**Hand-over note: driverless scrubber-dryer for hard floors**

I visited a firm that leases cleaning machines to factories, warehouses and car parks. It wants a robot that scrubs and dries the floor in one pass on its own. Night staff for this work are hard to find. It would take 1,000 a year and maintain them with its own fitters.

What they need:

- Scrub at least 450 mm wide and dry all of it, in bends too. Travel at 0.8 m/s or more.
- Carry at least 50 L of clean water and hold at least 35 L of dirty water. Site staff fill it from a hose and empty it into a floor gully, with no lifting.
- Work 3 hours on a charge. Stops for water are accepted.
- Use the chargers already on their sites: for 25.6 V packs, 29.2 V at up to 20 A. A full charge may take 6 hours.
- At most 800 mm wide, 1,150 mm long and 1,250 mm high, for doors, goods lifts and sight lines.
- At most 160 kg dry, for the van's tail lift.
- Climb ramps of 5 degrees with full tanks.
- Wet floors, detergent, grit, 5 to 40 °C, and knocks from pallets.
- It works among people and beside open loading docks. IEC 63327 applies. It needs a stop button within easy reach.
- When it stops in an aisle, one person must be able to push it away.
- Site staff change brushes and the drying unit without tools. Fitters must reach fuses, water filter and battery without taking the machine off its wheels.

Cost: EUR 9,000 each to make, with tooling spread over five years. They won't pay for big tools that this volume can't carry.

The designer's answer:

**Sixty litres around a dry middle**

The water sets the layout. The machine weighs about 144 kg dry. Some 62 kg of clean water makes 206 kg. If somebody refills without emptying the dirty side, 38 kg more makes 244 kg. I size the structure for 245 kg.

Two tanks one behind the other would be simplest. But then 35 kg or more moves from one end to the other during a run, and the load on castors and squeegee moves with it. I make the clean tank a ring instead, 664 mm wide and 836 mm long. Battery and electronics stand in its dry middle, and the dirty tank stands above them on a shelf. Water then moves from the ring to its centre, and the balance hardly changes. The ring holds about 60 L. The dirty tank has about 0.184 m² of floor and 0.195 m of depth below the float, so about 36 L.

The ring must be a closed hollow body. Blow moulding could be quicker, but its tool for a body this size costs several times as much, and 5,000 machines must pay for it. Both tanks are rotomoulded HDPE, with threaded inserts welded in.

**Scrubbing wide in a short machine**

One 450 mm disc would do the width. It also takes 450 mm of length, where two 10 inch discs side by side take 262 mm. That adds 188 mm to a machine of 1,034 mm and breaks the 1,150 mm limit. So I use two discs, 264 mm apart, which scrub about 525 mm. The price is a strip of 2 to 3 mm between them that only splayed bristles reach.

The deck hangs on two parallel links of 180 mm, so the brushes stay level. It presses with its own weight, about 16 kg by estimate. Each brush then needs about 80 N × 0.3 × 0.09 m = 2.2 N m, and the bought gearmotor gives 5. An actuator of 750 N lifts the deck through slotted lugs. When it is down, the pin runs free in the slots and the deck follows the floor. The travel is 35 mm up and 25 mm down for bristle wear.

The squeegee runs behind the drive wheels, because the spinning brushes throw water into the tyres' tracks. Its rear blade spans 650 mm. It swings 30 degrees each way on a yoke, so it follows the brushes in a bend. Two star knobs release it, and magnets hold the brushes, so neither needs a tool.

An 18 kPa blower draws air through the dirty tank. On the lid that is 0.123 m² × 18,000 Pa = 2,200 N. Four wide feet carry it beside the tank's wall, 550 N each, so the seal isn't crushed. The tank gets an 8 mm wall and a ribbed floor, whose creep at 40 °C has to be worked out. Both pipes rise in welded sleeves that end at about the level where the float shuts, so no pipe seal stands under a head of water.

**Grip on a ramp**

With deck and squeegee raised, a 5 degree ramp pulls 176 N at 206 kg, and rolling adds about 40 N. On wheels of 80 mm radius that is 216 × 0.08 / 2 = 8.6 N m each. With both tanks full it is 10.3 N m. A motor with a reducer beside each wheel would need width that the brush deck and the chassis walls already use. I put a gearless motor inside each wheel: 9 N m continuous, 25 N m peak, 120 rpm, so 1.0 m/s. A 5 degree ramp with both tanks full uses some of the peak.

Three rigid castors would lift fixed drive wheels off the floor at the foot of a ramp. So each wheel sits on a 110 mm swing arm under a coil spring. The spring is squeezed 23 mm at 22.7 N/mm, so 522 N, and 522 × 92 / 110 = 437 N reaches the wheel. The foot of the ramp asks for 12 mm of droop, and 7 degrees give 13 mm. At 12 mm the spring's share falls to about 250 N.

At the crest the arm has only 9.6 mm of the 12 mm it would need. Castors lift by a few millimetres and the two drive wheels carry nearly everything, 1,200 N each. In the 20 mm axle, bored 9 mm, that gives 1,200 × 32.5 / 753 = 52 MPa at the arm's face. Tripled for the sharp shoulder, 156 MPa is still below C45's fatigue limit of about 250 MPa. To keep the castors down, the arm's stop must allow 6.3 degrees of rise instead of 5.

**Stopping for people and edges**

A magnet brake of 16 N m in each wheel shuts without current. Together they hold 400 N against the ramp's 210 N, for which the tyres need a friction of 0.22. The stop button works a two-channel relay: the wheels brake at once, and half a second later a contactor cuts every motor.

Two drop sensors look at the floor 410 mm ahead of the front castor. To stop from 1 m/s in 330 mm, after 0.1 s of delay, takes 2.2 m/s², or 450 N at 206 kg. The tyres press with about 960 N including their own weight, so they need a friction of 0.47. A wet floor may not give that. At 0.8 m/s, 0.27 is enough, or 0.33 with both tanks full, and the brief still holds. The tyres always run on wet floor, so the controller holds the top speed at 0.8 m/s. The drop sensors must still look further ahead, by as much as a grip test on soapy floor shows.

A contact edge 20 mm deep would stand only 5 mm proud of the shell at the nose, and at 0.2 m/s the robot rolls 20 mm in the 0.1 s of delay alone. So the lidars slow it to 0.1 m/s before it can touch anything, and the edge is a foam bumper 50 mm deep. It stands 35 mm proud and yields 30 mm. The worst case is down a 5 degree ramp with both tanks full: 5 mm until the edge switches, 10 mm of delay and 12 mm of braking at a friction of 0.33 make 27 mm. The grip test must bear that friction out.

**Plate, sheet and moulds**

The chassis is laser-cut S235, welded and powder-coated. Pressed parts would need tools that 1,000 a year don't repay. The side walls run down to the nose plate, so a bump goes into them and not into the top plate.

The front shell needs pockets, bosses and a sensor slot on its own wall, so it is injection moulded in ABS, like the wheel covers and most of the hood's covers. The rear skirt, top deck and brush shroud are plain shells with holes. They are vacuum formed, on far cheaper tools. The squeegee's frame below the yoke is stainless, because it lives in detergent.

I buy the motors, brakes, bearings, castors, actuators, brushes, blower, pump, valves, lidars, cameras, drivers and battery. The battery is 25.6 V and 106 Ah. At 650 W with a tenth in reserve it lasts 25.6 × 106 × 0.9 / 650 = 3.8 h.

**Getting it together, and back in**

Electronics and battery go on the top plate first. The dirty tank comes over them on its shelf, and the clean tank is lowered round it. Then come blower, water gear, brush deck, wheels, skirt, squeegee and hood, and the brushes last.

Cables drop through grommets in the top plate. Those to the hood climb behind the dirty tank and lie in a free loop of 270 mm at the hinge, of which the open hood takes 245 mm. A foam collar closes the gap round the dirty tank and drains through its own hose, so rinse water stays off the electronics. The wheel cable enters through the hollow axle. The water hoses have slack for the deck's travel.

The hood opens 90 degrees on a gas spring. The blade fuses are reached through the port in the rear skirt and the filter through the left cover. For the battery and the bolted main fuse, the dirty tank has to lift out first and its shelf after it, which two hoses under the top plate still prevent.

**Against the buyer's list**

- Scrubbing width: met, about 525 mm. The strip between the discs is to be tested; if it stays dirty, they must be staggered to overlap.
- Drying: 650 mm wide, so the width is met. Bends are to be tested.
- Speed: met, 0.8 m/s; the motors could do 1.0 m/s.
- Water: met for clean water, about 60 L. The dirty tank holds 0.184 m² × 195 mm = 36 L by calculation, so its 35 L must be measured. The dirty tank can fill before the clean one is empty, and the float then ends the run.
- Filling and emptying: met, by a neck at the back and a drain hose on the right.
- Run time: 3.8 h by calculation with a new battery, to be tested. A pack of 90 Ah would last 3.2 h when new and miss the 3 h after 6% loss. To last until 80% it takes 3 × 650 / (25.6 × 0.9 × 0.8) = 106 Ah, and then no margin is left, so a higher measured draw needs a larger pack. That pack is 200 mm high, so the shelf stands on pillars of 205 mm.
- Charging: met, 106 Ah / 20 A = 5.3 h, which leaves 0.7 h for the taper at the end. A 20 A fuse would run at its full rating all that time, so the socket has a 30 A fuse and leads of 4 mm². The socket has to take the plugs on their sites, so it stays at 20 A, the most a charger gives, and its heating is to be tested. Which plugs those are must be asked of the buyer.
- Width: met, about 717 mm over the drain hose's cap, and about 755 mm with the squeegee fully swung.
- Length: met, 1,034 mm over the contact edge, and 1,058 mm at the worst swing.
- Height: met, 1,092 mm.
- Dry mass: 144 kg by estimate; to be weighed.
- Ramp: torque met, but above the motors' continuous rating with both tanks full, and probably while scrubbing uphill. How long they bear 10.3 N m without overheating has to be worked out. Grip at a wet ramp's foot and rocking at the crest are to be tested.
- Wet, detergent, grit, temperature and knocks: to be tested.
- IEC 63327: to be tested, with top speed held at 0.8 m/s. People rely on the lidars to slow the robot, so the performance level of that function must be settled first.
- Dock edges: not met yet. The grip test has to show how far ahead the drop sensors must look. They sit 140 mm from the middle, but the tyres reach out to 316 mm, so an edge alongside goes unseen. More sensors must watch the tyres' tracks.
- Stop button in reach: met, on top of the hood, 1,076 mm high and about 330 mm in from the side.
- Pushing by hand: met, with a flat main battery too. Rolling takes about 50 N on the level with both tanks full. The brakes need current to open, and an aisle has no charger. So the release switch has a small battery of its own, which opens the brakes and also raises deck and squeegee. It stores 25.6 V × 1.5 Ah = 38 Wh. Both brakes take about 40 W by estimate, so it lasts for more than half an hour of pushing.
- Changes without tools: met for brushes and the whole squeegee. New blades need a key.
- Service access: met for blade fuses and filter. For battery and main fuse it is not met yet. Screwed to its shelf, the dirty tank would come out only with the pillars, whose four screws sit under the top plate, two of them above the brush deck. So it stands on the shelf on four pins, held down by the shut hood, and can bare the screws between shelf and pillars. But its drain hose and the suction hose are fixed under the top plate, and how both come free has to be worked out.
- EUR 9,000: not costed. Rotomoulded tanks, formed covers and a chassis without press tools serve it. The injection tools, above all the front shell's, have to be quoted and spread over 5,000 machines.

The model that follows still lacks three things: drop sensors that look further ahead and cover the tyres' tracks, more rise for the wheel arms, and hoses that a fitter can free to lift the dirty tank out. All three hold up its release.

design.py (build123d, millimetres) builds the pieces and their assembly, and ends with product, the parts list, where each made piece names the folder of its shop programs. Its other words: bodies: what moves as one, the first standing still; joins: how the copies of a body hold; joints: a tree, each at 0 in the pose drawn; stops: copies that meet at the end of a range; loops: pins that close a linkage; rolls: how it runs on the floor; springs: their two ends; cables: drawn only; order: each copy with the way it comes from, and how far; show: about six seconds of the product at work; along: threaded on before the wire is fixed; carries: the load of its use; yearly: how many are made in a year; spec: the ratings, loads, sizes and flows of such a product; drives: what moves each axis. Part 1 of 5:

FILE: design.py
"""Autonomous floor scrubbing robot. The nose points to -y, the robot's right side to -x."""

import functools
import math

from build123d import *
from build123d.topology import SkipClean


CUT, KEEP = Mode.SUBTRACT, Mode.INTERSECT
SIDES = (-1, 1)  # right, left
UP, DOWN, AHEAD, BACK, RIGHT, LEFT = (0, 0, 1), (0, 0, -1), (0, -1, 0), (0, 1, 0), (-1, 0, 0), (1, 0, 0)
CLEAR = {3: 3.4, 4: 4.5, 5: 5.5, 6: 6.6, 8: 9}  # clearance holes, ISO 273
PITCH = {3: 0.5, 4: 0.7, 5: 0.8, 6: 1, 8: 1.25, 12: 1.75, 16: 1, 20: 1, 22: 1.5}
DRAFT = math.tan(math.radians(1))
MITRE = math.tan(math.radians(22.5))  # how far a 45 degree crease moves with the wall


# ---------------------------------------------------------------- sketches and features that many pieces share


def level(z):
    """Sketch plane with x and y, at height z."""
    return Plane.XY.offset(z)


def across(y):
    """Sketch plane with x and z, at y; it extrudes toward the nose."""
    return Plane.XZ.offset(-y)


def along(x):
    """Sketch plane with y and z, at x; it extrudes to the left."""
    return Plane.YZ.offset(x)


def facing(at, way, x_dir=None):
    """A place whose z points along way."""
    way = Vector(way).normalized()
    return Location(Plane(origin=at, x_dir=x_dir or (BACK if abs(way.X) > 0.999 else Vector(LEFT) - way * way.X), z_dir=way))


def mirrored(half):
    """An outline that is symmetric about its second axis, from the corners of its positive half."""
    return [*half, *((-c[0], *c[1:]) for c in reversed(half) if c[0])]


def oblong(x0, x1, y0, y1, r=0):
    return [(x0, y0, r), (x1, y0, r), (x1, y1, r), (x0, y1, r)]


def rounded(before, corner, after, grow=0):
    """Start, middle and end of the round at a corner (u, v, radius), moved to the right of the way by grow."""
    p = Vector(*corner[:2])
    a, b = (p - Vector(*before[:2])).normalized(), (Vector(*after[:2]) - p).normalized()
    turn = math.atan2(a.cross(b).Z, a.dot(b))
    p += Vector(a.Y + b.Y, -a.X - b.X) * (grow / (1 + a.dot(b)))
    radius = max(corner[2] + grow * math.copysign(1, turn), 0.5) if len(corner) > 2 and corner[2] else 0
    leg = radius * abs(math.tan(turn / 2))
    return p - a * leg, p + (b - a).normalized() * (radius / math.cos(turn / 2) - radius) if leg else p, p + b * leg


def figure(corners, plane=Plane.XY, grow=0):
    """A sketch through corners (u, v) or (u, v, radius), larger all round by grow."""
    if sum(p[0] * q[1] - q[0] * p[1] for p, q in zip(corners, [*corners[1:], corners[0]])) < 0:
        corners = corners[::-1]
    rounds = [rounded(corners[k - 1], c, corners[(k + 1) % len(corners)], grow) for k, c in enumerate(corners)]
    edges = []
    for (start, middle, end), following in zip(rounds, [*rounds[1:], rounds[0]]):
        edges += [Edge.make_three_point_arc(start, middle, end)] if (end - start).length > 1e-6 else []
        edges += [Edge.make_line(end, following[0])] if (following[0] - end).length > 1e-6 else []
    return plane * Face(Wire(edges))


def slab(corners, plane, amount, mode=Mode.ADD, grow=0):
    extrude(figure(corners, plane, grow), amount, dir=plane.z_dir, mode=mode)


def block(x0, x1, y0, y1, z0, z1, r=0, mode=Mode.ADD):
    slab(oblong(*sorted((x0, x1)), *sorted((y0, y1)), r), level(z0), z1 - z0, mode)


def turned(profile, mode=Mode.ADD):
    """Revolves a profile of (radius, z) about z."""
    revolve(figure(profile, Plane.XZ), Axis.Z, mode=mode)


def rod(at, way, d, length, end_d=None):
    """A cylinder, or a cone that ends at end_d, from a point along way."""
    plane = Plane(facing(at, way))
    return Solid.make_cone(d / 2, end_d / 2, length, plane) if end_d else Solid.make_cylinder(d / 2, length, plane)


def pegs(points, way, d, length, mode=Mode.ADD, end_d=None):
    add([rod(p, way, d, length, end_d) for p in points], mode=mode)


def holes(points, way, d, depth, end_d=None):
    pegs(points, way, d, depth, CUT, end_d)


def countersink(at, way, m, depth):
    """The hole for an ISO 10642 screw whose head lies at a point."""
    head, bore = 1.12 * m, CLEAR[m] / 2
    return Solid.revolve(figure([(0, -3), (head + 3, -3), (bore, head - bore), (bore, depth), (0, depth)], Plane.XZ), 360, Axis.Z).moved(facing(at, way))


def countersinks(points, way, m, depth):
    add([countersink(p, way, m, depth) for p in points], mode=CUT)


def inward(place):
    """The way in which a screw at this place goes in."""
    return -place.z_axis.direction


def drilled(points, way, d, depth):
    """Blind holes that end in the drill's point."""
    holes(points, way, d, depth)
    holes([Vector(p) + Vector(way) * depth for p in points], way, d, 0.3 * d, 0.01)


def blind_threads(points, way, thread, depth, drill_depth):
    holes(points, way, thread, depth)
    drilled(points, way, round(thread - PITCH[thread] + 0.01, 1), drill_depth)


def bend(start, end, out, up, t, r):
    """A square bend on a sheet's edge from start to end, on the face that becomes its inside. out leaves the sheet, up is the way of the flange."""
    start, edge, out, up = Vector(start), Vector(end) - Vector(start), Vector(out), Vector(up)
    section = Face(Wire.make_polygon([start, start + edge, start + edge - up * t, start - up * t]))
    add(Solid.revolve(section, 90, Axis(start + up * r, out.cross(up))))


def heads(points, way):
    """Places for screws whose heads look along way."""
    return [facing(p, way) for p in points]


def spread(frames, places):
    """The same places in each of several frames."""
    return [frame * (place if isinstance(place, Location) else Pos(place)) for frame in frames for place in places]


def around(n, r, z=0, first=0):
    return [(r * math.cos(a), r * math.sin(a), z) for a in (math.radians(first + 360 * k / n) for k in range(n))]


def both(points):
    """The points on the left and their mirror images on the right."""
    return [(side * p[0], *p[1:]) for p in points for side in SIDES]


# ---------------------------------------------------------------- the oval plan that all covers follow

FULLNESS = 2.15  # 2 would be an ellipse


def sculpted(build):
    """Marks a lofted shape: it is built once, and its curved faces and edges are left unmerged."""

    @functools.cache
    @functools.wraps(build)
    def built(*sizes):
        before, SkipClean.clean = SkipClean.clean, False
        try:
            return build(*sizes)
        finally:
            SkipClean.clean = before

    return built


def reach(angle, a, b, n=FULLNESS):
    """Radius of a full oval, at an angle from the nose."""
    return (abs(math.sin(angle) / a) ** n + abs(math.cos(angle) / b) ** n) ** (-1 / n)


def flank(y, a, b, n=FULLNESS):
    """Half width of a full oval at y."""
    return a * (1 - abs(y / b) ** n) ** (1 / n)


def normal(x, y, a, b):
    """The level outward direction at a point of a full oval."""
    return Vector(*(math.copysign(abs(v / s) ** (FULLNESS - 1) / s, v) for v, s in ((x, a), (y, b)))).normalized()


def oval(z, a, b, centre=0, n=FULLNESS):
    angles = [math.pi + math.tau * k / 32 for k in range(32)]
    points = [Vector(reach(t, a, b, n) * math.sin(t), centre - reach(t, a, b, n) * math.cos(t), z) for t in angles]
    return Wire([Edge.make_spline(points, periodic=True, parameters=list(range(33)))])


def barrel(rows, a, b, wall=0, centre=0, n=FULLNESS, ruled=True):
    """A loft of ovals through rows of (z, more width, more length), less a wall."""
    line = [(r[2], r[0]) for r in rows]
    line = [(2 * line[0][0] - line[1][0], 2 * line[0][1] - line[1][1]), *line, (2 * line[-1][0] - line[-2][0], 2 * line[-1][1] - line[-2][1])]
    moved = [rounded(*line[k : k + 3], -wall)[0] for k in range(len(rows))]
    return Solid.make_loft([oval(p.Y, a + r[1] + p.X - r[2], b + p.X, centre, n) for r, p in zip(rows, moved)], ruled)


def hollow(outer, room):
    """The wall between a body and a room that lies wholly inside it."""
    box = Solid.make_box(2000, 2000, 2000, Plane((-1000, -1000, -500)))
    parts = box.split(Compound([outer.shell(), room.shell()]), Keep.ALL)
    return min((p for p in parts if len(p.shells()) == 2), key=lambda p: p.bounding_box(optimal=False).diagonal)


def between(table, at, column=1):
    """Reads a table of rows on a straight line between its two nearest rows."""
    low, high = next((pair for pair in zip(table, table[1:]) if at <= pair[1][0]), table[-2:])
    return low[column] + (high[column] - low[column]) * (at - low[0]) / (high[0] - low[0])


UNROLLED = 370  # radius at which an edge that runs round the barrel is laid out


def hem(corners, drop, radius, height=None):
    """An edge round the barrel through corners (degrees from the nose, z, radius), the same on both sides. It is moved square to itself by drop and lies at radius(angle, z); with height it is laid flat."""
    half = [(math.radians(c[0]) * UNROLLED, *c[1:]) for c in corners]
    line = [(-math.pi * UNROLLED, half[-1][1]), *((-c[0], *c[1:]) for c in half[::-1]), *half, (math.pi * UNROLLED, half[-1][1])]
    flat, last = [], Vector(*line[0])
    for trio in zip(line, line[1:], line[2:]):
        start, middle, end = rounded(*trio)
        flat += [Edge.make_line(last, start), Edge.make_three_point_arc(start, middle, end)]
        last = end

    def spot(edge, part):
        p, way = edge @ part, edge % part
        angle, r = p.X / UNROLLED, radius(p.X / UNROLLED, p.Y)
        way = Vector(way.X * r / UNROLLED, way.Y).normalized()
        angle, z = angle + drop * way.Y / r, p.Y - drop * way.X
        return Vector(radius(angle, z) * math.sin(angle), -radius(angle, z) * math.cos(angle), height or z)

    edges = []
    for edge in [*flat, Edge.make_line(last, line[-1])]:
        count = 4 + int(edge.length / 55)
        edges.append(Edge.make_spline([spot(edge, k / count) for k in range(count + 1)], parameters=list(range(count + 1))))
    return Wire(edges)


# ---------------------------------------------------------------- clean water tank

HALF_W, HALF_L = 332, 418  # the barrel where it is widest
TANK_Z, TANK_WIDEST, SHOULDER_Z, TONGUE_Z, HUMP_Z, NOSE_Z = 356, 376, 776, 884, 860, 556
TANK_WALL = 6
TOP_BEVEL, FOOT_BEVEL, BAY_BEVEL = 27, 18, 14
CROWN = [(12, TONGUE_Z, 38), (16.5, SHOULDER_Z, 40), (87, SHOULDER_Z, 24), (101, HUMP_Z, 64)]
SOLE = [(20, NOSE_Z, 30), (22.5, TANK_Z, 35)]
BAY_W, BAY_L, BAY_FULLNESS, BAY_WAIST = 222, 300, 2.8, 600  # the dry bay inside the ring of water
GROOVE_Y, GROOVE_X, GROOVE_FLOOR = 28, 304, 26  # the drain hose lies in this groove
TANK_FEET = both([(266, -100, TANK_Z), (262, 140, TANK_Z)])
HINGE_FEET = both([(15, 355, HUMP_Z), (40, 355, HUMP_Z)])
INSERT_D = {6: 14, 8: 18}  # of the welded inserts
FILL_X, FILL_Z, FILL_D, FILL_L, FILL_SLOPE = 170, 742, 64, 55, 45  # the filler neck leans up from the back
OUTLET, CLEAN_DRAIN = (262, 110, TANK_Z), (72, 348, TANK_Z)
CLEAN_LEVEL = (262, 65, TANK_Z)
CLIP_Z = 660


def tank_lean(z):
    """How far the barrel draws in at a height."""
    return -0.022 * (z - TANK_WIDEST) - 0.00006 * (z - TANK_WIDEST) ** 2


def on_tank(out):
    return lambda angle, z: reach(angle, HALF_W + tank_lean(z) + out, HALF_L + tank_lean(z) + out)


def on_bay(out):
    return lambda angle, z: reach(angle, BAY_W + DRAFT * abs(z - BAY_WAIST) + out, BAY_L + DRAFT * abs(z - BAY_WAIST) + out, BAY_FULLNESS)


def groove_x(z):
    return -GROOVE_X + DRAFT * (z - TANK_Z)


def bevelled_end(corners, way, bevel, wall):
    """What is taken off the top (way 1) or the bottom (way -1) of the ring, with a bevel to the outside and to the bay."""
    crease = MITRE * wall
    rows = [(bevel + 3 + crease, on_tank(3 - wall)), (wall, on_tank(-bevel - crease)), (wall, on_bay(BAY_BEVEL + crease)), (BAY_BEVEL + 3 + crease, on_bay(wall - 3))]
    rings = [hem(corners, way * drop, radius) for drop, radius in rows]
    return Solid.make_loft([hem(corners, 0, on_tank(60), BAY_WAIST + way * 400), *rings, hem(corners, 0, on_bay(-90), BAY_WAIST + way * 100 if way > 0 else NOSE_Z + 30)], True)


@sculpted
def tank_body(wall=0):
    with BuildPart() as body:
        add(barrel([(z, tank_lean(z), tank_lean(z)) for z in (330, 520, 710, 900)], HALF_W, HALF_L, wall, ruled=False))
        bay = [(z, DRAFT * abs(z - BAY_WAIST), DRAFT * abs(z - BAY_WAIST)) for z in (300, BAY_WAIST, 930)]
        add(barrel(bay, BAY_W, BAY_L, -wall, n=BAY_FULLNESS), mode=CUT)
        add(bevelled_end(CROWN, 1, TOP_BEVEL, wall), mode=CUT)
        add(bevelled_end(SOLE, -1, FOOT_BEVEL, wall), mode=CUT)
        groove = lambda z: [(groove_x(z) - depth, GROOVE_Y + side * (GROOVE_FLOOR / 2 + depth), 6 * (depth == 0)) for depth, side in ((0, -1), (0, 1), (45, 1), (45, -1))]
        loft([figure(groove(z), level(z), wall) for z in (320, 910)], ruled=True, mode=CUT)
    return body.part


def filler():
    """On the tank's wall: z runs up the neck, and x lies level."""
    a, b = HALF_W + tank_lean(FILL_Z), HALF_L + tank_lean(FILL_Z)
    out = normal(FILL_X, flank(FILL_X, b, a), a, b)
    return facing((FILL_X, flank(FILL_X, b, a), FILL_Z), tuple(out + Vector(UP) * math.tan(math.radians(FILL_SLOPE))), Vector(UP).cross(out))


def tank_holes():
    """Place, direction, diameter and depth of the holes for inserts, outlet, level switch, drain and filler."""
    return [
        *((p, UP, INSERT_D[8], 10) for p in TANK_FEET),
        *((p, DOWN, INSERT_D[6], 14) for p in (*HINGE_FEET, *KEEPER_FEET)),
        ((groove_x(CLIP_Z) - 1, GROOVE_Y, CLIP_Z), LEFT, INSERT_D[6], 10),
        *((p, UP, 16, 10) for p in (OUTLET, CLEAN_LEVEL)),
        (CLEAN_DRAIN, UP, 22, 10),
        ((filler() * Pos(0, 0, 40)).position, inward(filler()), FILL_D, 88),
    ]


@sculpted
def make_clean_tank():
    with BuildPart() as tank:
        add(hollow(tank_body(), tank_body(TANK_WALL)), clean=False)
        add([rod(*hole) for hole in tank_holes()], mode=CUT)
    return tank.part


# ---------------------------------------------------------------- skirt: front shell, wheel covers, rear skirt

SHELL_WALL = 3.5
SKIRT = [(40, 3, 12), (124, 2, 10), (200, 0, 4), (300, -6, -5), (420, -8, -8), (580, -9, -9)]
FLARE = [(60, 5, 21), (108, 5, 21), (132, -3, 2)]
SLOT = [(150, 9, 17), (166, -7, -1), (168, -50, -50), (294, -50, -50), (296, -14, -13), (312, 2, 3)]
SLOT_END = -212  # the wall that carries the lamps
SEAM_Y, REAR_SEAM_Y, GAP = -12, 216, 1
SKIRT_Z, SKIRT_TOP, SKIRT_BEVEL, FLAP_Z, REAR_SKIRT_Z = 95, 354, 12, 62, 180  # the raised squeegee swings under the rear skirt
NOSE_OUTLINE = mirrored([(400, SKIRT_Z), (400, SKIRT_TOP), (144, SKIRT_TOP, 38), (127, NOSE_Z - 3, 28)])
CAMERA_Z, LOW_CAMERA_Z = 352, 146
CAMERA_EARS, CAMERA_BACK = 48, 22.5  # half the pitch of the screws in a camera's plate, and of those in its back
LOW_CAMERA_SEAT = -410
LOW_CAMERA_SCREWS = both([(CAMERA_EARS, LOW_CAMERA_SEAT, LOW_CAMERA_Z)])
POCKET_FLOOR, CAMERA_WINDOW = -380, 37  # half the window's width; the outer lenses reach 32.5
CHIN_Z, LOW_LIDAR_Y = 227, -378
LIDAR_SCREWS = [(-26, 0, 0), (26, 0, 0), (0, 26, 0)]
LIDAR_PORT = 6  # its cable leaves the base so far behind the middle
LOW_LIDAR = Pos(0, LOW_LIDAR_Y, CHIN_Z) * Rot(179, 0, 0)  # it hangs under the chin, and leans with its draft
NOSE_BRACKET_Y, NOSE_BAR_Y = -356, -322
NOSE_SCREWS = both([(72, -396, 520)])
SLOT_SCREWS = both([(118, -336, 219)])
SIDE_BRACKET_X = 324
SIDE_SCREWS = both([(331.5, -28, 194)])
LAMPS = both([(256, SLOT_END, 230)])
DROP_X, DROP_TILT, DROP_WINDOW_D = 140, 40, 14
DROP_WINDOWS, DROP_BEAM = both([(DROP_X, -352, 295)]), Vector(AHEAD).rotate(Axis.X, DROP_TILT)
SONAR_X, SONAR_Z, SONAR_PITCH, SONAR_D, SONAR_SINK = 168, 244, 24, 20, 1
SONAR_Y = -flank(SONAR_X, HALF_L + SLOT[2][2] - SONAR_SINK, HALF_W + SLOT[2][1] - SONAR_SINK)
SONARS = [facing((side * SONAR_X, SONAR_Y, SONAR_Z), tuple(normal(side * SONAR_X, SONAR_Y, HALF_W + SLOT[2][1], HALF_L + SLOT[2][2]))) for side in SIDES]


def on_skirt(out):
    return lambda angle, z: reach(angle, HALF_W + between(SKIRT, z, 1) + out, HALF_L + between(SKIRT, z, 2) + out)


@sculpted
def front_body(wall=0):
    with BuildPart() as slot:
        slab(oblong(-560, SLOT_END, 157, 305, 30), along(-400), 800, grow=wall)
        add(barrel([(130, 29, 37), *SLOT[1:-1], (332, 22, 23)], HALF_W, HALF_L, wall), mode=CUT)
    with BuildPart() as body:
        add(barrel(SKIRT, HALF_W, HALF_L, wall, ruled=False))
        add(barrel(FLARE, HALF_W, HALF_L, wall))
        edge = SKIRT_BEVEL + TANK_Z - SKIRT_TOP + math.sqrt(2) * wall
        block(-400, 400, -500, 30 - wall, 70 + wall, 570 - wall, mode=KEEP)
        rings = [hem(SOLE, edge + out, on_skirt(out)) for out in (4 - wall, -24 - wall)]
        add(Solid.make_loft([hem(SOLE, 0, on_skirt(60), 700), *rings, hem(SOLE, edge - 24 - wall, on_skirt(-34 - wall), 620)], True), mode=CUT)
        add(slot.part, mode=CUT)
        chin = lambda y, low, high, rise: figure(mirrored([(low, CHIN_Z - DRAFT * (y - LOW_LIDAR_Y) + rise, 14), (high, 318 + DRAFT * (y - LOW_LIDAR_Y) - rise, 8)]), across(y), -wall)
        loft([chin(-423 + wall, 45, 58, 5), chin(-417 + MITRE * wall, 51, 65, 0), chin(-335, 94, 112, 0)], ruled=True)
        bezel = oblong(-60, 60, CAMERA_Z - 41, CAMERA_Z + 40, 10)
        loft([figure(bezel, across(-428 + wall), -0.6 * wall), figure(bezel, across(-392), 16 - 1.1 * wall)], ruled=True)
        mouth, floor = oblong(-53, 53, CAMERA_Z - 30, CAMERA_Z + 30, 3), oblong(-CAMERA_WINDOW - 3, CAMERA_WINDOW + 3, CAMERA_Z - 14, CAMERA_Z + 14, 3)
        loft([figure(mouth, across(-432), 1.1 * wall), figure(floor, across(POCKET_FLOOR + wall), 0.6 * wall)], ruled=True, mode=CUT)
    return body.part


def screw_wells(grow=0):
    """The room for the heads of the four screws in the nose."""
    return [rod((x, y + grow, z), AHEAD, 11 + 2 * grow, 16, 11.6 + 2 * grow) for x, y, z in (*NOSE_SCREWS, *SLOT_SCREWS)]


def front_bosses():
    with BuildPart() as bosses:
        for points, seat, rows in ((NOSE_SCREWS, NOSE_BRACKET_Y, SKIRT), (SLOT_SCREWS, NOSE_BAR_Y, SLOT[2:4])):
            with BuildPart() as pair:
                pegs([(x, y + 3, z) for x, y, z in points], AHEAD, 16, 24, end_d=17)
                pegs([(x, seat, z) for x, y, z in points], AHEAD, 10.5, seat - points[0][1], end_d=12)
                add(barrel(rows, HALF_W, HALF_L, SHELL_WALL / 2, ruled=False), mode=KEEP)
        with BuildPart() as low:
            pegs(LOW_CAMERA_SCREWS, AHEAD, 6.5, 20, end_d=7.2)
            for x, y, z in SIDE_SCREWS:  # ribs under the screw's head, which seat on the side brackets
                for rib in (z - 3.8, z + 3.8):
                    ends = [(SEAM_Y - 2, 0.3, 0.7), (y - 80, -0.7, 1.7)]
                    loft([figure(oblong(*sorted((math.copysign(SIDE_BRACKET_X + lean, x), math.copysign(340, x))), rib - t, rib + t), across(at)) for at, lean, t in ends], ruled=True)
            add(barrel(SKIRT, HALF_W, HALF_L, SHELL_WALL / 2, ruled=False), mode=KEEP)
    return bosses.part


def edge_draft(z, way, start, end, inner):
    """What is taken off a level edge of a shell at its sides, from y = start on, where it runs along the mould's pull."""
    with BuildPart() as wedges:
        for side in SIDES:
            slab([(start, z), (end, z - way * 0.55 * DRAFT * abs(end - start)), (end, z + way * 30), (start, z + way * 30)], along(side * inner), side * 200)
    return wedges.part.solids()


def front_drafts():
    return [*edge_draft(SKIRT_Z, -1, -290, 0, 200), *edge_draft(SKIRT_TOP, 1, -270, 0, 200)]


def front_drillings():
    """Place, direction, diameter and depth of the holes for the sonar probes and the drop sensors' beams."""
    sonars = [((place * Pos(side * SONAR_PITCH / 2, 0, 2)).position, inward(place), SONAR_D, 8) for place in SONARS for side in SIDES]
    return [*sonars, *((Vector(p) + DROP_BEAM * 12, -DROP_BEAM, DROP_WINDOW_D, 28) for p in DROP_WINDOWS)]


def lidar_slots():
    """The screws and the cable of the lower lidar pass the chin's floor in slots that open to the back."""
    with BuildPart() as slots:
        for x, y, d in [*((x, y, CLEAR[4]) for x, y, z in LIDAR_SCREWS), (0, LIDAR_PORT, 12)]:
            front, mouth = y + d / 2, d / 2 + DRAFT * (y + 30)
            slab([(x - mouth, -30), (x + mouth, -30), (x + d / 2, front, 0.45 * d), (x - d / 2, front, 0.45 * d)], level(1), -6)
    return [LOW_LIDAR * slot for slot in slots.part.solids()]


@sculpted
def front_moulding():
    with BuildPart() as openings:
        add(screw_wells())
        pegs([*NOSE_SCREWS, *SLOT_SCREWS], BACK, 5.5, 45, end_d=6.5)
        pegs(LOW_CAMERA_SCREWS, AHEAD, 2.3, 10)
        pegs([(x, y - 1, z) for x, y, z in LAMPS], BACK, 22, 6)
        slab(oblong(-CAMERA_WINDOW, CAMERA_WINDOW, CAMERA_Z - 9, CAMERA_Z + 9, 4), across(POCKET_FLOOR + 6), 8)
        window = oblong(-41, 41, LOW_CAMERA_Z - 10, LOW_CAMERA_Z + 10, 7)
        loft([figure(window, across(y), grow) for y, grow in ((LOW_CAMERA_SEAT, 0), (-423, 0.3), (-431, 6))], ruled=True)  # with a bevelled surround
        niche = [figure(oblong(-45.5 - grow, 45.5 + grow, 170 - grow, CHIN_Z + 0.05 - DRAFT * (y - LOW_LIDAR_Y), 4), across(y)) for y, grow in ((-340, 0), (-371, 0.5))]
        loft(niche, ruled=True)  # behind the lower lidar
    with BuildPart() as fields:  # each pair of sonars lies in a sunk field
        for x, _ in both([(SONAR_X, 0)]):
            slab(oblong(x - 23, x + 23, SONAR_Z - 15, SONAR_Z + 15, 12), across(-270), 70)
        add(barrel(SLOT[2:4], HALF_W, HALF_L, SONAR_SINK), mode=CUT)
    with BuildPart() as shell:
        add(hollow(front_body(), front_body(SHELL_WALL)), clean=False)
        slab(NOSE_OUTLINE, across(SEAM_Y), 460, KEEP)
        add(front_bosses())
        add([openings.part, fields.part, *front_drafts()], mode=CUT)
        add(lidar_slots(), mode=CUT)
    return shell.part


@sculpted
def make_front_shell():
    with BuildPart() as shell:
        add(front_moulding(), clean=False)
        add([*(rod(*hole) for hole in front_drillings()), *(countersink(p, (-p[0], 0, 0), 5, 12) for p in SIDE_SCREWS)], mode=CUT)
    return shell.part


BULGE = [(40, 2), (100, 8), (160, 15), (220, 22), (270, 22), (310, 13), (370, 2)]  # the swell behind each wheel, by height
BULGE_Y = (20, REAR_SEAM_Y)
COVER_SCREWS = [(329, 20, 234), (332.5, 20, 154)]
SKIRT_SCREW_Z, SKIRT_LEAN = 322, 0.05
COVER_OUTLINE = [(SEAM_Y + GAP, SKIRT_TOP), (SEAM_Y + GAP, SKIRT_Z + 1.5), (-62, SKIRT_Z + 1), (-43, FLAP_Z + 6, 12), (30, FLAP_Z, 60), (122, FLAP_Z, 25), (172, 150, 25), (REAR_SEAM_Y - GAP, REAR_SKIRT_Z), (REAR_SEAM_Y - GAP, SKIRT_TOP)]
HOSE_NOTCH = oblong(GROOVE_Y - 41, GROOVE_Y + 26, 272, 400, 22)  # the drain hose comes out on the right
HAND_HOLE = oblong(4, 150, 252, 330, 18)  # the water filter and its valve are reached on the left
SKIRT_CROWN = [(SKIRT_TOP - SKIRT_BEVEL - 40, 33, 33), (SKIRT_TOP + 14, -33, -33)]


def cover_x(y, z, wall=0):
    part = min(max((y - BULGE_Y[0]) / (BULGE_Y[1] - BULGE_Y[0]), 0), 1)
    return flank(y, HALF_W + between(SKIRT, z, 1) - wall, HALF_L + between(SKIRT, z, 2) - wall) + between(BULGE, z) * math.sin(math.pi * part) ** 2


@sculpted
def cover_body(wall=0):
    sections = []
    for z, _ in BULGE:
        side = [Vector(cover_x(y, z, wall), y, z) for y in range(-80, 241, 20)]
        back = [side[-1], Vector(200, side[-1].Y, z), Vector(200, side[0].Y, z), side[0]]
        sections.append(Wire([Edge.make_spline(side, parameters=list(range(len(side)))), *(Edge.make_line(p, q) for p, q in zip(back, back[1:]))]))
    with BuildPart() as body:
        add(Solid.make_loft(sections))
        add(barrel([(0, 33, 33), *SKIRT_CROWN], HALF_W, HALF_L, wall), mode=KEEP)
        block(220 + wall, 400, -74 + wall, 234 - wall, 48 + wall, 362 - wall, mode=KEEP)
    return body.part


def skirt_screw(out, x=None, y=None):
    """The place of a screw's head near the top of the skirt, square to it."""
    a, b = HALF_W + between(SKIRT, SKIRT_SCREW_Z, 1) + out, HALF_L + between(SKIRT, SKIRT_SCREW_Z, 2) + out
    x, y = (x, flank(x, b, a)) if y is None else (math.copysign(flank(y, a, b), x), y)
    way = normal(x, y, a, b)
    return facing((x, y, SKIRT_SCREW_Z), way + Vector(0, 0, SKIRT_LEAN), Vector(UP) - way * SKIRT_LEAN)


COVER_REAR_SCREWS = [skirt_screw(0.15, side, 200) for side in SIDES]
REAR_SCREWS = [skirt_screw(-0.8, side * x) for x in (125, 255) for side in SIDES]


@sculpted
def cover_blank():
    with BuildPart() as bosses:
        pegs([(SIDE_BRACKET_X, y, z) for x, y, z in COVER_SCREWS], LEFT, 11.5, 15, end_d=12.5)
        add(cover_body(SHELL_WALL / 2), mode=KEEP)
    with BuildPart() as cover:
        add(hollow(cover_body(), cover_body(SHELL_WALL)), clean=False)
        slab(COVER_OUTLINE, along(250), 120, KEEP)
        add(bosses.part)
        countersinks(COVER_SCREWS, RIGHT, 5, 12)
    return cover.part


@sculpted
def cover_moulding(side):
    with BuildPart() as cover:
        add(cover_blank() if side > 0 else cover_blank().mirror(Plane.YZ), clean=False)
        slab(HAND_HOLE if side > 0 else HOSE_NOTCH, along(side * 270), side * 100, CUT)
    return cover.part


@sculpted
def wheel_cover(side):
    with BuildPart() as cover:
        add(cover_moulding(side), clean=False)
        screw = COVER_REAR_SCREWS[side > 0]
        countersinks([screw.position], inward(screw), 5, 8)
    return cover.part


def make_left_cover():
    return wheel_cover(1)


def make_right_cover():
    return wheel_cover(-1)


REAR_CROWN = [(250, 10, 10), (329, -4, -4), (339, -7.4, -7.4), (347, -12.4, -12.4), SKIRT_CROWN[1]]  # a formed sheet takes a rounder shoulder
HOSE_PORT = oblong(-85, 95, 130, 310, 30)  # for the suction hose, and for a hand to the fuse box and the drain valve
REAR_PORTS = [*both([(170, 250)]), (215, 250)]  # x and z of main switch, charging socket and brake release


def rear_port(k):
    x, z = REAR_PORTS[k]
    a, b = HALF_W + between(SKIRT, z, 1), HALF_L + between(SKIRT, z, 2)
    return facing((x, flank(x, b, a), z), tuple(normal(x, flank(x, b, a), a, b) + Vector(0, 0, 0.085)))


@sculpted
def rear_body(wall=0):
    with BuildPart() as body:
        add(barrel(SKIRT, HALF_W, HALF_L, wall, ruled=False))
        add(barrel([(0, 33, 33), *REAR_CROWN], HALF_W, HALF_L, wall), mode=KEEP)
    return body.part


def rear_holes():
    return [((place * Pos(0, 0, 2)).position, inward(place), d, 9) for places, d in ((REAR_SCREWS, CLEAR[5]), (map(rear_port, range(len(REAR_PORTS))), 22.25)) for place in places]


@sculpted
def make_rear_skirt():
    with BuildPart() as skirt:
        add(rear_body())
        add(rear_body(SHELL_WALL), mode=CUT)
        block(-400, 400, REAR_SEAM_Y, 500, REAR_SKIRT_Z, SKIRT_TOP, mode=KEEP)
        slab(HOSE_PORT, across(450), 100, CUT)
        add([rod(*hole) for hole in rear_holes()], mode=CUT)
    return skirt.part


# ---------------------------------------------------------------- hood

HOOD_W, HOOD_L, HOOD_Y = 275, 356, -10
HOOD_WALL = 3
DECK_Z, RIM_Z, BAND_Z = 1022, 961, 779
DECK = [(RIM_Z - 30, 4, 4), (1004, 0, 0), (DECK_Z + 9, -39, -39)]
BAND = [(BAND_Z - 20, 11.5, 11.5), (RIM_Z + 24, -4.5, -4.5)]
CHEEK = [(BAND_Z - 20, 17, 17), (1030, 5, 5)]
CHEEK_WALL, INSET_DEPTH, INSET_PROUD = 3.6, 1, 1
FRAME_X, FRAME_T, FRAME_FRONT, FRAME_REAR = 224, 3, -320, 296  # outer faces of the hood's frame
FRAME_TOP = DECK_Z - HOOD_WALL
BAND_END, REAR_COVER_START = -188, 70
SEAM_ANGLE, SEAM_D = 47, 2.5
BAND_PORT_Z = 947  # for the cable of the upper camera
TONGUE_GAP = mirrored([(132, BAND_Z - 20), (112, BAND_Z + 12), (103, BAND_Z + 22, 20), (83, TONGUE_Z + 4, 42)])
BAND_SCREWS = both([(66, FRAME_FRONT, 946), (66, FRAME_FRONT, 914)])
LIGHT_X, LIGHT_Z, LIGHT_H, LIGHT_W, LIGHT_PITCH = 133, 882, 76, 10, 15
LIGHT_SEAT = -308
LIGHT_SCREWS = [(0, side * 48) for side in SIDES]
CHEEK_OUTLINE = [(-221, 1006, 4), (-240, 964, 10), (-199, BAND_Z + 1), (-180, BAND_Z + 1), (-160, 826, 5), (-36, 826, 5), (-20, BAND_Z + 3), (-17, BAND_Z + 3), (58, HUMP_Z + 5, 30), (100, HUMP_Z + 5, 10), (120, 900, 20), (104, 1006, 4)]
INSET_OUTLINE = [(-183, 989, 8), (-164, 882, 16), (-30, 882, 18), (28, 959, 14), (92, 959, 4), (92, 989, 4)]
CHEEK_SCREWS = [(FRAME_X + 3, y, z) for y, z in ((-150, 942), (-135, 902), (-25, 935))]  # under the inset
HANDLE_D, HANDLE_Z, HANDLE_TILT, HANDLE_BEND = 40, 910, 9, 90
HANDLE_X = FRAME_X + HANDLE_D / 2
HANDLE_START, HANDLE_PATH = 20, [(HANDLE_X, 0), (HANDLE_X, 258), (122, 412)]
HANDLE = Pos(0, HANDLE_START, HANDLE_Z) * Rot(HANDLE_TILT, 0, 0)
REAR_COVER_SCREWS = both([(76, FRAME_REAR + 3, 940)])
HINGE_Y, HINGE_Z = 356, 880
STAYS, STAY_L = both([(50, 287)]), 535  # two threaded rods take the hinge's moment down to the chassis
LIDAR_Y, LIDAR_Z, VISOR_Z = -327, 1037, 1030
VISOR_CAMERA = (0, -408, 964)
PANEL_W, PANEL_L, PANEL_Y, PANEL_Z = 212, 285, 20, 1037
PANEL_SCREWS = both([(105, -195, DECK_Z), (180, 0, DECK_Z), (150, 190, DECK_Z)])
SCREEN_Y, SCREEN_W, SCREEN_L = 150, 228, 146
SCREEN_SCREWS = both([(128, SCREEN_Y + side * 55, PANEL_Z - 11) for side in SIDES])
STOP_BUTTON = (0, -131, PANEL_Z)
KEYS = [(-72, -118, PANEL_Z), (-60, -55, PANEL_Z)]
BUTTON_OPENING = oblong(-95, 95, -160, -35, 15)
SCREEN_OPENING = oblong(-138, 138, SCREEN_Y - 65, SCREEN_Y + 65, 8)
LID_RODS = both([(115, -150, FRAME_TOP), (115, 52, FRAME_TOP)])
LIDAR_CABLE = (0, LIDAR_Y + LIDAR_PORT, LIDAR_Z)


def hood_barrel(rows, wall=0):
    return barrel(rows, HOOD_W, HOOD_L, wall, HOOD_Y)


@sculpted
def deck_body(wall=0):
    with BuildPart() as body:
        add(hood_barrel(DECK, wall))
        split(bisect_by=level(DECK_Z - wall), keep=Keep.BOTTOM)
    return body.part


def lidar_screws(z):
    return [(x, LIDAR_Y + y, z) for x, y, _ in LIDAR_SCREWS]


def deck_holes():
    return [([*PANEL_SCREWS, *lidar_screws(DECK_Z)], 5), ([LIDAR_CABLE], 12), (LID_RODS, 17)]


def deck_seams():
    """Both ends of the groove that carries each cheek's front edge on over the deck's bevel."""
    ends = [(DECK[1][0] - 1, 1.5), (DECK_Z + 1, between(DECK, DECK_Z + 1))]
    spot = lambda t, z, out: Vector(math.sin(t), -math.cos(t)) * reach(t, HOOD_W + out, HOOD_L + out) + Vector(0, HOOD_Y, z + 0.5)
    return [[spot(side * math.radians(SEAM_ANGLE), *end) for end in ends] for side in SIDES]


@sculpted
def make_top_deck():
    with BuildPart() as deck:
        add(deck_body())
        add(deck_body(HOOD_WALL), mode=CUT)
        split(bisect_by=level(RIM_Z))
        for opening in (BUTTON_OPENING, SCREEN_OPENING):
            slab(opening, level(DECK_Z), -5, CUT)
        for points, d in deck_holes():
            holes([(x, y, DECK_Z) for x, y, z in points], DOWN, d, 5)
        add([rod(p, q - p, SEAM_D, (q - p).length) for p, q in deck_seams()], mode=CUT)
    return deck.part


def light_bars(side):
    return [oblong(x - LIGHT_W / 2, x + LIGHT_W / 2, LIGHT_Z - LIGHT_H / 2, LIGHT_Z + LIGHT_H / 2, LIGHT_W / 2 - 0.5) for x in (side * LIGHT_X + k * LIGHT_PITCH / 2 for k in SIDES)]


@sculpted
def make_band():
    light_screws = both([(LIGHT_X + u, LIGHT_SEAT, LIGHT_Z + v) for u, v in LIGHT_SCREWS])
    with BuildPart() as bosses:
        pegs(BAND_SCREWS, AHEAD, 7.2, 50, end_d=8.2)
        pegs(light_screws, AHEAD, 6, 35, end_d=6.8)
        add(hood_barrel(BAND, HOOD_WALL / 2), mode=KEEP)
    with BuildPart() as band:
        add(hood_barrel(BAND))
        add(hood_barrel(BAND, HOOD_WALL), mode=CUT)
        block(-300, 300, -400, BAND_END, BAND_Z, RIM_Z + 4, mode=KEEP)
        add(bosses.part)
        holes([(0, -350, BAND_PORT_Z)], AHEAD, 12, 30)
        for x, y, z in BAND_SCREWS:  # cored down to the wall
            inside = between(BAND, z) - HOOD_WALL
            holes([(x, y, z)], AHEAD, 3.6, y - HOOD_Y + flank(x, HOOD_L + inside, HOOD_W + inside), 2.9)
        holes(light_screws, AHEAD, 2.3, 15, 2.1)
        for outline in (TONGUE_GAP, *light_bars(-1), *light_bars(1)):
            slab(outline, across(-290), 100, CUT)
    return band.part


def cheek_wells(grow=0):
    return [Solid.make_cone(5.5 + grow, 6.7 + grow, 70, Plane(facing((x - grow, y, z), LEFT))) for x, y, z in CHEEK_SCREWS]


@sculpted
def make_left_cheek():
    with BuildPart() as bosses:
        add(cheek_wells(3))
        add(hood_barrel(CHEEK, CHEEK_WALL - 0.7), mode=KEEP)
    with BuildPart() as recess:
        slab(INSET_OUTLINE, along(200), 120, grow=0.5)
        add(hood_barrel(CHEEK, INSET_DEPTH), mode=CUT)
    with BuildPart() as cheek:
        add(hood_barrel(CHEEK))
        add(hood_barrel(CHEEK, CHEEK_WALL), mode=CUT)
        slab(CHEEK_OUTLINE, along(190), 120, KEEP)
        add(bosses.part)
        add([recess.part, *cheek_wells()], mode=CUT)
        holes(CHEEK_SCREWS, RIGHT, CLEAR[5], 4)
    return cheek.part


@sculpted
def make_right_cheek():
    with BuildPart() as cheek:
        add(make_left_cheek().mirror(Plane.YZ))
    return cheek.part


@sculpted
def make_left_inset():
    with BuildPart() as inset:
        add(hood_barrel(CHEEK, -INSET_PROUD))
        add(hood_barrel(CHEEK, INSET_DEPTH - 0.2), mode=CUT)
        slab(INSET_OUTLINE, along(200), 120, KEEP)
    return inset.part


@sculpted
def make_right_inset():
    with BuildPart() as inset:
        add(make_left_inset().mirror(Plane.YZ))
    return inset.part


def rear_wells(grow=0):
    return [Solid.make_cone(5.5 + grow, 6.5 + grow, 55, Plane(facing((x, y - grow, z), BACK))) for x, y, z in REAR_COVER_SCREWS]


def rear_notches():
    """The room round the handle, and the draft of the lower edge."""
    notches = [oblong(*sorted((side * (HANDLE_X - 22), side * 320)), HANDLE_Z - 12, RIM_Z + 40, 20) for side in SIDES]
    return [*(Solid.make_loft([figure(notch, across(y), grow).wire() for y, grow in ((230, 0), (60, 1.8))], True) for notch in notches), *edge_draft(HUMP_Z + 5, -1, 220, 60, 150)]


@sculpted
def make_rear_cover():
    with BuildPart() as bosses:
        add(rear_wells(3))
        add(hood_barrel(BAND, HOOD_WALL / 2), mode=KEEP)
    with BuildPart() as cover:
        add(hood_barrel(BAND))
        add(hood_barrel(BAND, HOOD_WALL), mode=CUT)
        block(-300, 300, REAR_COVER_START, 400, HUMP_Z + 5, RIM_Z + 4, mode=KEEP)
        add(bosses.part)
        add(rear_wells(), mode=CUT)
        holes(REAR_COVER_SCREWS, AHEAD, CLEAR[5], 4)
        slab(oblong(-115, 115, HUMP_Z - 20, HINGE_Z + 30, 8), across(380), 80, CUT)  # round the hinge and the gas spring's foot
        add(rear_notches(), mode=CUT)
    return cover.part


VISOR_PLAN = mirrored([(62, -412, 190), (136, -366, 5), (76, -278, 14)])
VISOR_WINDOW = oblong(-42, 42, VISOR_CAMERA[2] - 10, VISOR_CAMERA[2] + 10, 7)
VISOR_BOSSES = both([(30, VISOR_CAMERA[1] + 28, 1000)])


@sculpted
def visor_body(wall=0):
    with BuildPart() as body:
        rows = [(925, 1.8 - wall), (VISOR_Z - 3 - MITRE * wall, -wall), (VISOR_Z - wall, -3 - MITRE * wall)]
        loft([figure(VISOR_PLAN, level(z), grow) for z, grow in rows], ruled=True)
        pegs([(0, LIDAR_Y, VISOR_Z - 2 - wall)], UP, 2 * 47 - wall, LIDAR_Z - VISOR_Z + 2, end_d=2 * 43 - wall)
    return body.part


@sculpted
def under_visor():
    """What lies below the visor's edge: the deck and the air beside the camera box."""
    with BuildPart() as room:
        add(deck_body(-0.5))
        for side in SIDES:
            slab([(side * x, z, r) for x, z, r in ((170, 900, 0), (170, 1012, 0), (53, 980, 6), (51, 937, 9), (0, 937, 0), (0, 900, 0))], across(-260), 170)
    return room.part


@sculpted
def make_visor():
    with BuildPart() as inside:
        for side in SIDES:  # the walls of the camera box
            loft([figure(oblong(*sorted((side * (48.5 - t), side * (48.5 + t))), -420, -345), level(at)) for at, t in ((930, 0.7), (VISOR_Z, 1.6))], ruled=True)
        pegs(VISOR_BOSSES, UP, 6, 30, end_d=6.8)
        add(visor_body(HOOD_WALL / 2), mode=KEEP)
    with BuildPart() as visor:
        add(visor_body())
        add(visor_body(HOOD_WALL), mode=CUT)
        add(inside.part)
        add(under_visor(), mode=CUT)
        pegs(lidar_screws(DECK_Z), UP, 9, LIDAR_Z - DECK_Z - 1, end_d=9.6)
        holes(lidar_screws(LIDAR_Z), DOWN, 4.5, 16, 4.9)
        holes([LIDAR_CABLE], DOWN, 12, 4)
        holes(VISOR_BOSSES, UP, 2.3, 24, 2)
        slab(VISOR_WINDOW, across(VISOR_CAMERA[1] + 2), 12, CUT)
    return visor.part


def panel_body(wall=0):
    with BuildPart() as body:
        add(barrel([(DECK_Z - 10, 1, 1), (PANEL_Z - 3, 0, 0), (PANEL_Z + 4, -7, -7)], PANEL_W, PANEL_L, wall, PANEL_Y))
        split(bisect_by=level(PANEL_Z - wall), keep=Keep.BOTTOM)
    return body.part


@sculpted
def make_control_panel():
    with BuildPart() as panel:
        add(panel_body())
        add(panel_body(HOOD_WALL), mode=CUT)
        split(bisect_by=level(DECK_Z))
        pegs(PANEL_SCREWS, UP, 8, PANEL_Z - DECK_Z - 2, end_d=8.5)
        holes(PANEL_SCREWS, UP, 3.4, PANEL_Z - DECK_Z - 2.5, 3.2)
        pegs(SCREEN_SCREWS, UP, 6, 9, end_d=6.4)
        holes(SCREEN_SCREWS, UP, 2.3, 8.5)
        block(-SCREEN_W / 2, SCREEN_W / 2, SCREEN_Y - SCREEN_L / 2, SCREEN_Y + SCREEN_L / 2, DECK_Z, PANEL_Z + 1, 6, CUT)
        holes([STOP_BUTTON], DOWN, 22.3, 4)
        holes(KEYS, DOWN, 16.2, 4)
    return panel.part


HANDLE_BOLTS, HANDLE_SLEEVE = (18, 62), 10  # from each end; the bolts clamp through welded sleeves


def make_handle():
    with BuildPart() as handle:
        with BuildLine() as path:
            FilletPolyline(*HANDLE_PATH, *((-x, y) for x, y in HANDLE_PATH[::-1]), radius=HANDLE_BEND)
        with BuildSketch(Plane(origin=(HANDLE_X, 0, 0), z_dir=BACK)):
            Circle(HANDLE_D / 2)
            Circle(HANDLE_D / 2 - 2, mode=CUT)
        sweep(path=path.line)
        holes([(-300, y, 0) for y in HANDLE_BOLTS], LEFT, HANDLE_SLEEVE + 0.2, 600)
    return handle.part


# ---------------------------------------------------------------- latches: x runs along the pin, y into the hood

LATCH_X, LATCH_Y, LATCH_Z, LATCH_TURN, LATCH_OPEN = 270, -98, 812, 9, 35
LATCHES = [Pos(side * LATCH_X, LATCH_Y, LATCH_Z) * Rot(0, 0, side * (90 - LATCH_TURN)) for side in SIDES]
KEEPER_SCREWS = [(side * 14, 22, SHOULDER_Z - LATCH_Z) for side in SIDES]
KEEPER_FEET = [tuple((place * Pos(*p)).position) for place in LATCHES for p in KEEPER_SCREWS]
LATCH_BASE_W, LATCH_PIN, HOOK_Z = 36, 4, -16
PADDLE_FACE = [(-10.5, 8), (-10.5, -9), (-20, -33), (-49, -65)]  # y, z down its outside
PADDLE_BACK = [(-7, 8), (-7, -8.5), (-16.5, -34.5), (-45, -66)]
PADDLE_OUTLINE = mirrored([(66, -68, 6), (72, -33, 8), (57, 8, 8), (LATCH_BASE_W + 0.5, 8), (LATCH_BASE_W + 0.5, -6)])
LATCH_TAIL, LATCH_STOP_Z, LATCH_TOP = (46, 11, 16), 16.9, 25  # the spring bears on the tail


def spring_seat(side):
    """On the paddle of that side, the seat that faces the hood's frame."""
    return facing((side * LATCH_TAIL[0], *LATCH_TAIL[1:]), (-side * math.tan(math.radians(LATCH_TURN)), 1, 0))


def paddle_rib(profile, x, width):
    """A rib with a profile in y and z, so wide at the pin, that tapers into the hood."""
    with BuildPart(mode=Mode.PRIVATE) as rib:
        slab(profile, along(x - width), 2 * width)
        slab([(x + side * (width / 2 - 0.7 * DRAFT * y), y) for side, y in ((-1, -30), (1, -30), (1, 20), (-1, 20))], level(-50), 100, KEEP)
    return rib.part


def latch_paddle_moulding():
    with BuildPart() as paddle:
        slab([*PADDLE_FACE, *PADDLE_BACK[::-1]], along(-80), 160)
        slab(PADDLE_OUTLINE, across(0), 60, KEEP)
        for side in SIDES:  # lugs for the pin, and the tails between them
            for x in (LATCH_BASE_W + 2.1, 53.5):
                add(paddle_rib([(-8.75, 8), (-3, 8.2), (7, LATCH_TOP), (10, LATCH_TOP), (10, -3), (-2, -10), (-14, -24), (-8, -8)], side * x, 3))
            add(paddle_rib(oblong(-8.75, 4, -3.5, 3.5), side * (LATCH_BASE_W + 0.8), 3))  # it takes up the side play
            block(side * (LATCH_BASE_W + 1), side * 54, 7, 10, 10, LATCH_TOP)
            seat = spring_seat(side)
            pegs([seat.position], inward(seat), 10.4, 2.5, end_d=11.4)
            pegs([seat.position], -inward(seat), 5.5, 2.5, end_d=3.5)
        block(-40, 40, 7, 10, LATCH_STOP_Z, LATCH_TOP)  # meets the base when it is open
        add(paddle_rib([(-12, HOOK_Z + 0.1), (0, HOOK_Z - 0.1), (2.2, HOOK_Z - 1.2), (2.2, HOOK_Z - 1.7), (1, HOOK_Z - 3.3), (-12, HOOK_Z - 3.5)], 0, 40))  # the hook snaps under its keeper when the hood is pressed shut
        for x in (-17, 0, 17):  # its lead-in, 60 degrees steep, runs out past the hook's tip
            add(paddle_rib([(0, HOOK_Z - 0.8), (2.6, HOOK_Z - 1.6), (-6, -32.5), (-17, -32.7), (-12, HOOK_Z - 2)], x, 2))
    return paddle.part


def make_latch_paddle():
    with BuildPart() as paddle:
        add(latch_paddle_moulding())
        holes([(-60, 0, 0)], LEFT, LATCH_PIN + 0.3, 120)
    return paddle.part


LATCH_AXIS = Vector(BACK).rotate(Axis.Z, -LATCH_TURN)
LATCH_FLOOR = 3
LATCH_BASE_SCREWS = [(FRAME_X + LATCH_FLOOR, LATCH_Y + side * 20, LATCH_Z) for side in SIDES]


def latch_base_moulding():
    """For the left side, about the middle of the pin; the right one is the same, turned over."""
    root, plan = FRAME_X - LATCH_X, oblong(-33.2, 33.2, -7.5, 7.5, 3.5)
    with BuildPart() as base:
        loft([figure(plan, along(x), grow) for x, grow in ((root, 0.75), (20, -0.2))], ruled=True)
        loft([figure(plan, along(x), grow) for x, grow in ((root + LATCH_FLOOR, -2.55), (20, -1.9))], ruled=True, mode=CUT)
        split(bisect_by=Plane(facing((0, 0, 0), LATCH_AXIS.cross(Vector(UP)))).offset(-PADDLE_BACK[0][0]), keep=Keep.BOTTOM)
        holes([(root, y - LATCH_Y, 0) for x, y, z in LATCH_BASE_SCREWS], LEFT, CLEAR[5], LATCH_FLOOR)
    return base.part


def make_latch_base():
    with BuildPart() as base:
        add(latch_base_moulding())
        holes([LATCH_AXIS * -45], LATCH_AXIS, LATCH_PIN, 90)
    return base.part


# ---------------------------------------------------------------- chassis, welded from laser-cut plate

PLATE, PLATE_BEND, SHEET, SHEET_BEND = 5, 5, 3, 4
CHASSIS_Z = TANK_Z - PLATE
WALL_X, WALL_Z, BULKHEAD_Y = 224, 150, 66
CHANNEL_X, FORK_X = 64, 65.5  # every channel swings between two cheeks
PIN, PIN_HOLE, BUSH_D, LUG_HOLE, LUG_RISE = 10, 10.2, 12, 6.2, 14
SLOTS, SLOT_FOOT, SLOT_GAP = {"deck": 33, "squeegee": 18}, 14, 21  # each actuator's rod lifts between two slotted lugs, so that deck and squeegee float when they are down

WHEEL_X, WHEEL_Y, WHEEL_R, WHEEL_W = 266, 40, 80, 50
ARM_X, ARM_W, ARM_H, ARM_PIVOT_Y, ARM_STOP_Y = 244.5, 28, 40, 150, 110
ARM_RANGE = [-7, 5]  # droop, enough for the foot of a 5 degree ramp, and bump
EAR_X, SPRING_Y, SPRING_SEAT_Z = 260, 58, 180

CASTOR_Z, CASTOR_R, CASTOR_TRAIL = 105, 40, 28
FRONT_CASTOR_Y, REAR_CASTOR = -322, (165, 240, CASTOR_Z)
CASTOR_HOLES = both([(40, -30, 0), (40, 30, 0)])  # castor plate with holes 80 x 60
BUMPER_Y, BUMPER_R, BUMPER_Z, BUMPER_ANGLE = -110, 314, 66, 57
CROSS_Y, CROSS_Z, CHEEK_DUCT = -210, 301, (-248, 322)  # the cross beam ties the link cheeks to the side walls
DROP_W, DROP_HOLES = 12, [(0, side * 12.7, -15) for side in SIDES]

DROP_SENSORS = [facing(Vector(p) - DROP_BEAM * 30, tuple(DROP_BEAM)) for p in DROP_WINDOWS]

LINK_Y, LINK_Z, LINK_L, LINK_DROP = -285, (150, 240), 180, 8
LIFT_Y, LIFT_Z = 95, 140  # hinge of the squeegee's arm
DECK_LUG, SQUEEGEE_LUG = (0, -40), (-30, 285)

BATTERY_Y, BATTERY_SIZE = -20, (380, 170, 200)
BATTERY_FEET = both([(202, side * 45, 0) for side in SIDES])
SHELF_PILLARS = both([(185, -135, TANK_Z), (185, 88, TANK_Z)])
SUCTION, AIR, DRAIN = (40, 150), (-70, 150), (-150, 100)
BLOWER_FEET = around(3, 78, first=60)
BOARD_AT, BOARD_SIZE, STANDOFF = (85, -187, TANK_Z), (120, 90), 10
BOARD_HOLES = both([(BOARD_SIZE[0] / 2 - 5, side * (BOARD_SIZE[1] / 2 - 5), 0) for side in SIDES])
PLUGS = {  # on the control board
    **{name: (53, y) for name, y in (("drivers", -18), ("supply", 0), ("squeegee actuator", 19))},
    **{name: (x, 38) for name, x in (("deck actuator", -30), ("pump", -8), ("valve", 8), ("level", 25))},
    **{name: (x, -38) for name, x in (("sonar", -33), ("relay", -13), ("right lamp", -1), ("left lamp", 10))},
    "computer": (-53, 0),
}
CASES = {  # place, length, width and height of the electric units on the top plate
    "computer": (Pos(-85, -192, TANK_Z), 140, 110, 55),
    "relay": (Pos(55, -262, TANK_Z), 76, 23, 95),
    "wheel driver": (Pos(120, 150, TANK_Z) * Rot(0, 0, 90), 100, 80, 35),
    "brush driver": (Pos(0, 236, TANK_Z), 100, 80, 35),
    "contactor": (Pos(-120, 207, TANK_Z), 44, 44, 65),
    "fuses": (Pos(-20, 100, TANK_Z), 90, 36, 30),
    "sonar": (Pos(52, -322, TANK_Z), 60, 36, 22),
    "release battery": (facing((159, 228, CHASSIS_Z), DOWN), 58, 54, 78),
    "fuse box": (facing((-25, 348, CHASSIS_Z), DOWN), 70, 36, 36),
}
CASE_EAR, FLANGE = 9, 5  # from the end of a case to its screw; thickness of the bought units' feet
CASE_SCREWS = [place * Pos(side * (length / 2 + CASE_EAR), 0, FLANGE) for place, length, _, _ in CASES.values() for side in SIDES]
FUSE_BOX_WASHERS = CASE_SCREWS[-2:]  # they keep these two screws' tips off the tank
CASE_FEET = [tuple(place.position) for place in CASE_SCREWS]
FRONT_DUCT, DECK_DUCT, SIDE_DUCT, REAR_DUCT = (-35, -275), (8, -124), (190, 135), (87, 250)  # cable holes
GUTTER_DUCT, GUTTER_DUCT_D = (20, 292), 22
DUCTS, DUCT_D, FRONT_DUCT_D, GROMMET_D = [DECK_DUCT, *both([SIDE_DUCT, REAR_DUCT])], 30, 36, 52
WATER_Y, WATER_Z, WATER_EAR = (25, -80, -182), 295, 38  # filter, pump and valve on the left wall
BARB, OUTLET_PITCH = 16, 18  # length of their barbs, which take a clamp; pitch of the valve's two outlets
WATER_DUCT = (-147, 322)
WATER_FEET = [(y, WATER_Z + side * WATER_EAR) for y in WATER_Y for side in SIDES]


def arc_oval(z, a, b, centre=0, n=FULLNESS):
    """A full oval of twelve arcs, for plates."""
    points = [Vector(reach(t, a, b, n) * math.sin(t), centre - reach(t, a, b, n) * math.cos(t), z) for t in (math.tau * k / 24 for k in range(25))]
    return Face(Wire([Edge.make_three_point_arc(*points[k : k + 3]) for k in range(0, 24, 2)]))


def through(points, d, z=CHASSIS_Z, t=PLATE):
    """Holes in a level plate whose underside lies at z."""
    holes([(p[0], p[1], z) for p in points], UP, d, t)


def crosswise(points, d, x=0, t=PLATE):
    """Holes at (y, z) in an upright plate."""
    holes([(x, y, z) for y, z in points], LEFT, d, t)


def make_top_plate():
    with BuildPart() as plate:
        extrude(arc_oval(CHASSIS_Z, 306, 392), PLATE, dir=UP)
        block(-92, 92, -400, NOSE_BRACKET_Y + PLATE, CHASSIS_Z, TANK_Z, 3, CUT)
        through([*TANK_FEET, *STAYS], CLEAR[8])
        through(SHELF_PILLARS, CLEAR[6])
        through([SUCTION], GROMMET_D)
        through([AIR], 46)
        through([DRAIN, FRONT_DUCT, CLEAN_DRAIN], FRONT_DUCT_D)
        through([GUTTER_DUCT], GUTTER_DUCT_D)
        through([OUTLET, CLEAN_LEVEL, *DUCTS], DUCT_D)
        through([*CASE_FEET, *((x, y + BATTERY_Y) for x, y, z in BATTERY_FEET), *((x + AIR[0], y + AIR[1]) for x, y, z in BLOWER_FEET)], 5)
        through([(x + BOARD_AT[0], y + BOARD_AT[1]) for x, y, z in BOARD_HOLES], 3)
    return plate.part


def make_side_wall():
    with BuildPart() as wall:
        leg = [(85, WALL_Z, 8), (92, 58, 12), (178, 58, 12), (192, CASTOR_Z - 8, 8), (274, CASTOR_Z - 8, 6)]
        nose = [(CROSS_Y - 2, CHASSIS_Z), (CROSS_Y - 2, 156, 8), (-280, 150, 10), (-305, 130, 8), (-305, CASTOR_Z + PLATE), (-205, CASTOR_Z + PLATE, 20), (-140, WALL_Z, 20)]  # it reaches down to the nose plate
        slab([*nose, *leg, (274, 200, 20), (215, CHASSIS_Z)], along(0), PLATE)
        slab(oblong(42, 110, 245, 300, 15), along(0), PLATE, CUT)  # the drain hose and cables pass here
        crosswise([(ARM_PIVOT_Y, WHEEL_R)], PIN_HOLE)
        low, high = ((ARM_PIVOT_Y - ARM_STOP_Y) * math.sin(math.radians(angle)) for angle in ARM_RANGE)
        crosswise([(ARM_STOP_Y, WHEEL_R + round((low + high) / 2, 1))], round(13 + high - low, 1))  # the head of the arm's stop screw has its play in this hole
        slab(oblong(WATER_Y[2] - 10, WATER_Y[2] + 10, WATER_Z - OUTLET_PITCH - 2, WATER_Z + OUTLET_PITCH + 2, 9), along(0), PLATE, CUT)
        crosswise([WATER_DUCT], DUCT_D)
        crosswise(WATER_FEET, 5)
    return wall.part


def make_bulkhead():
    with BuildPart() as plate:
        slab(mirrored([(WALL_X, WALL_Z), (WALL_X, 235), (170, 235, 15), (125, 290, 15), (125, CHASSIS_Z)]), across(BULKHEAD_Y + PLATE), PLATE)
        slab(oblong(-45, 45, 190, 315, 20), across(BULKHEAD_Y + PLATE), PLATE, CUT)
    return plate.part


def make_cross_beam():
    with BuildPart() as beam:
        slab(oblong(-WALL_X, WALL_X, CROSS_Z, CHASSIS_Z), across(CROSS_Y + PLATE), PLATE)
    return beam.part


def make_sensor_bracket():
    with BuildPart() as bracket:
        slab([(-337, CHASSIS_Z), (-337, 326, 8), (-314, 304, 8), (-300, 304, 6), (-300, CHASSIS_Z)], along(0), PLATE)
        crosswise([tuple(place.position)[1:] for place in spread(DROP_SENSORS[:1], DROP_HOLES)], 3)
    return bracket.part
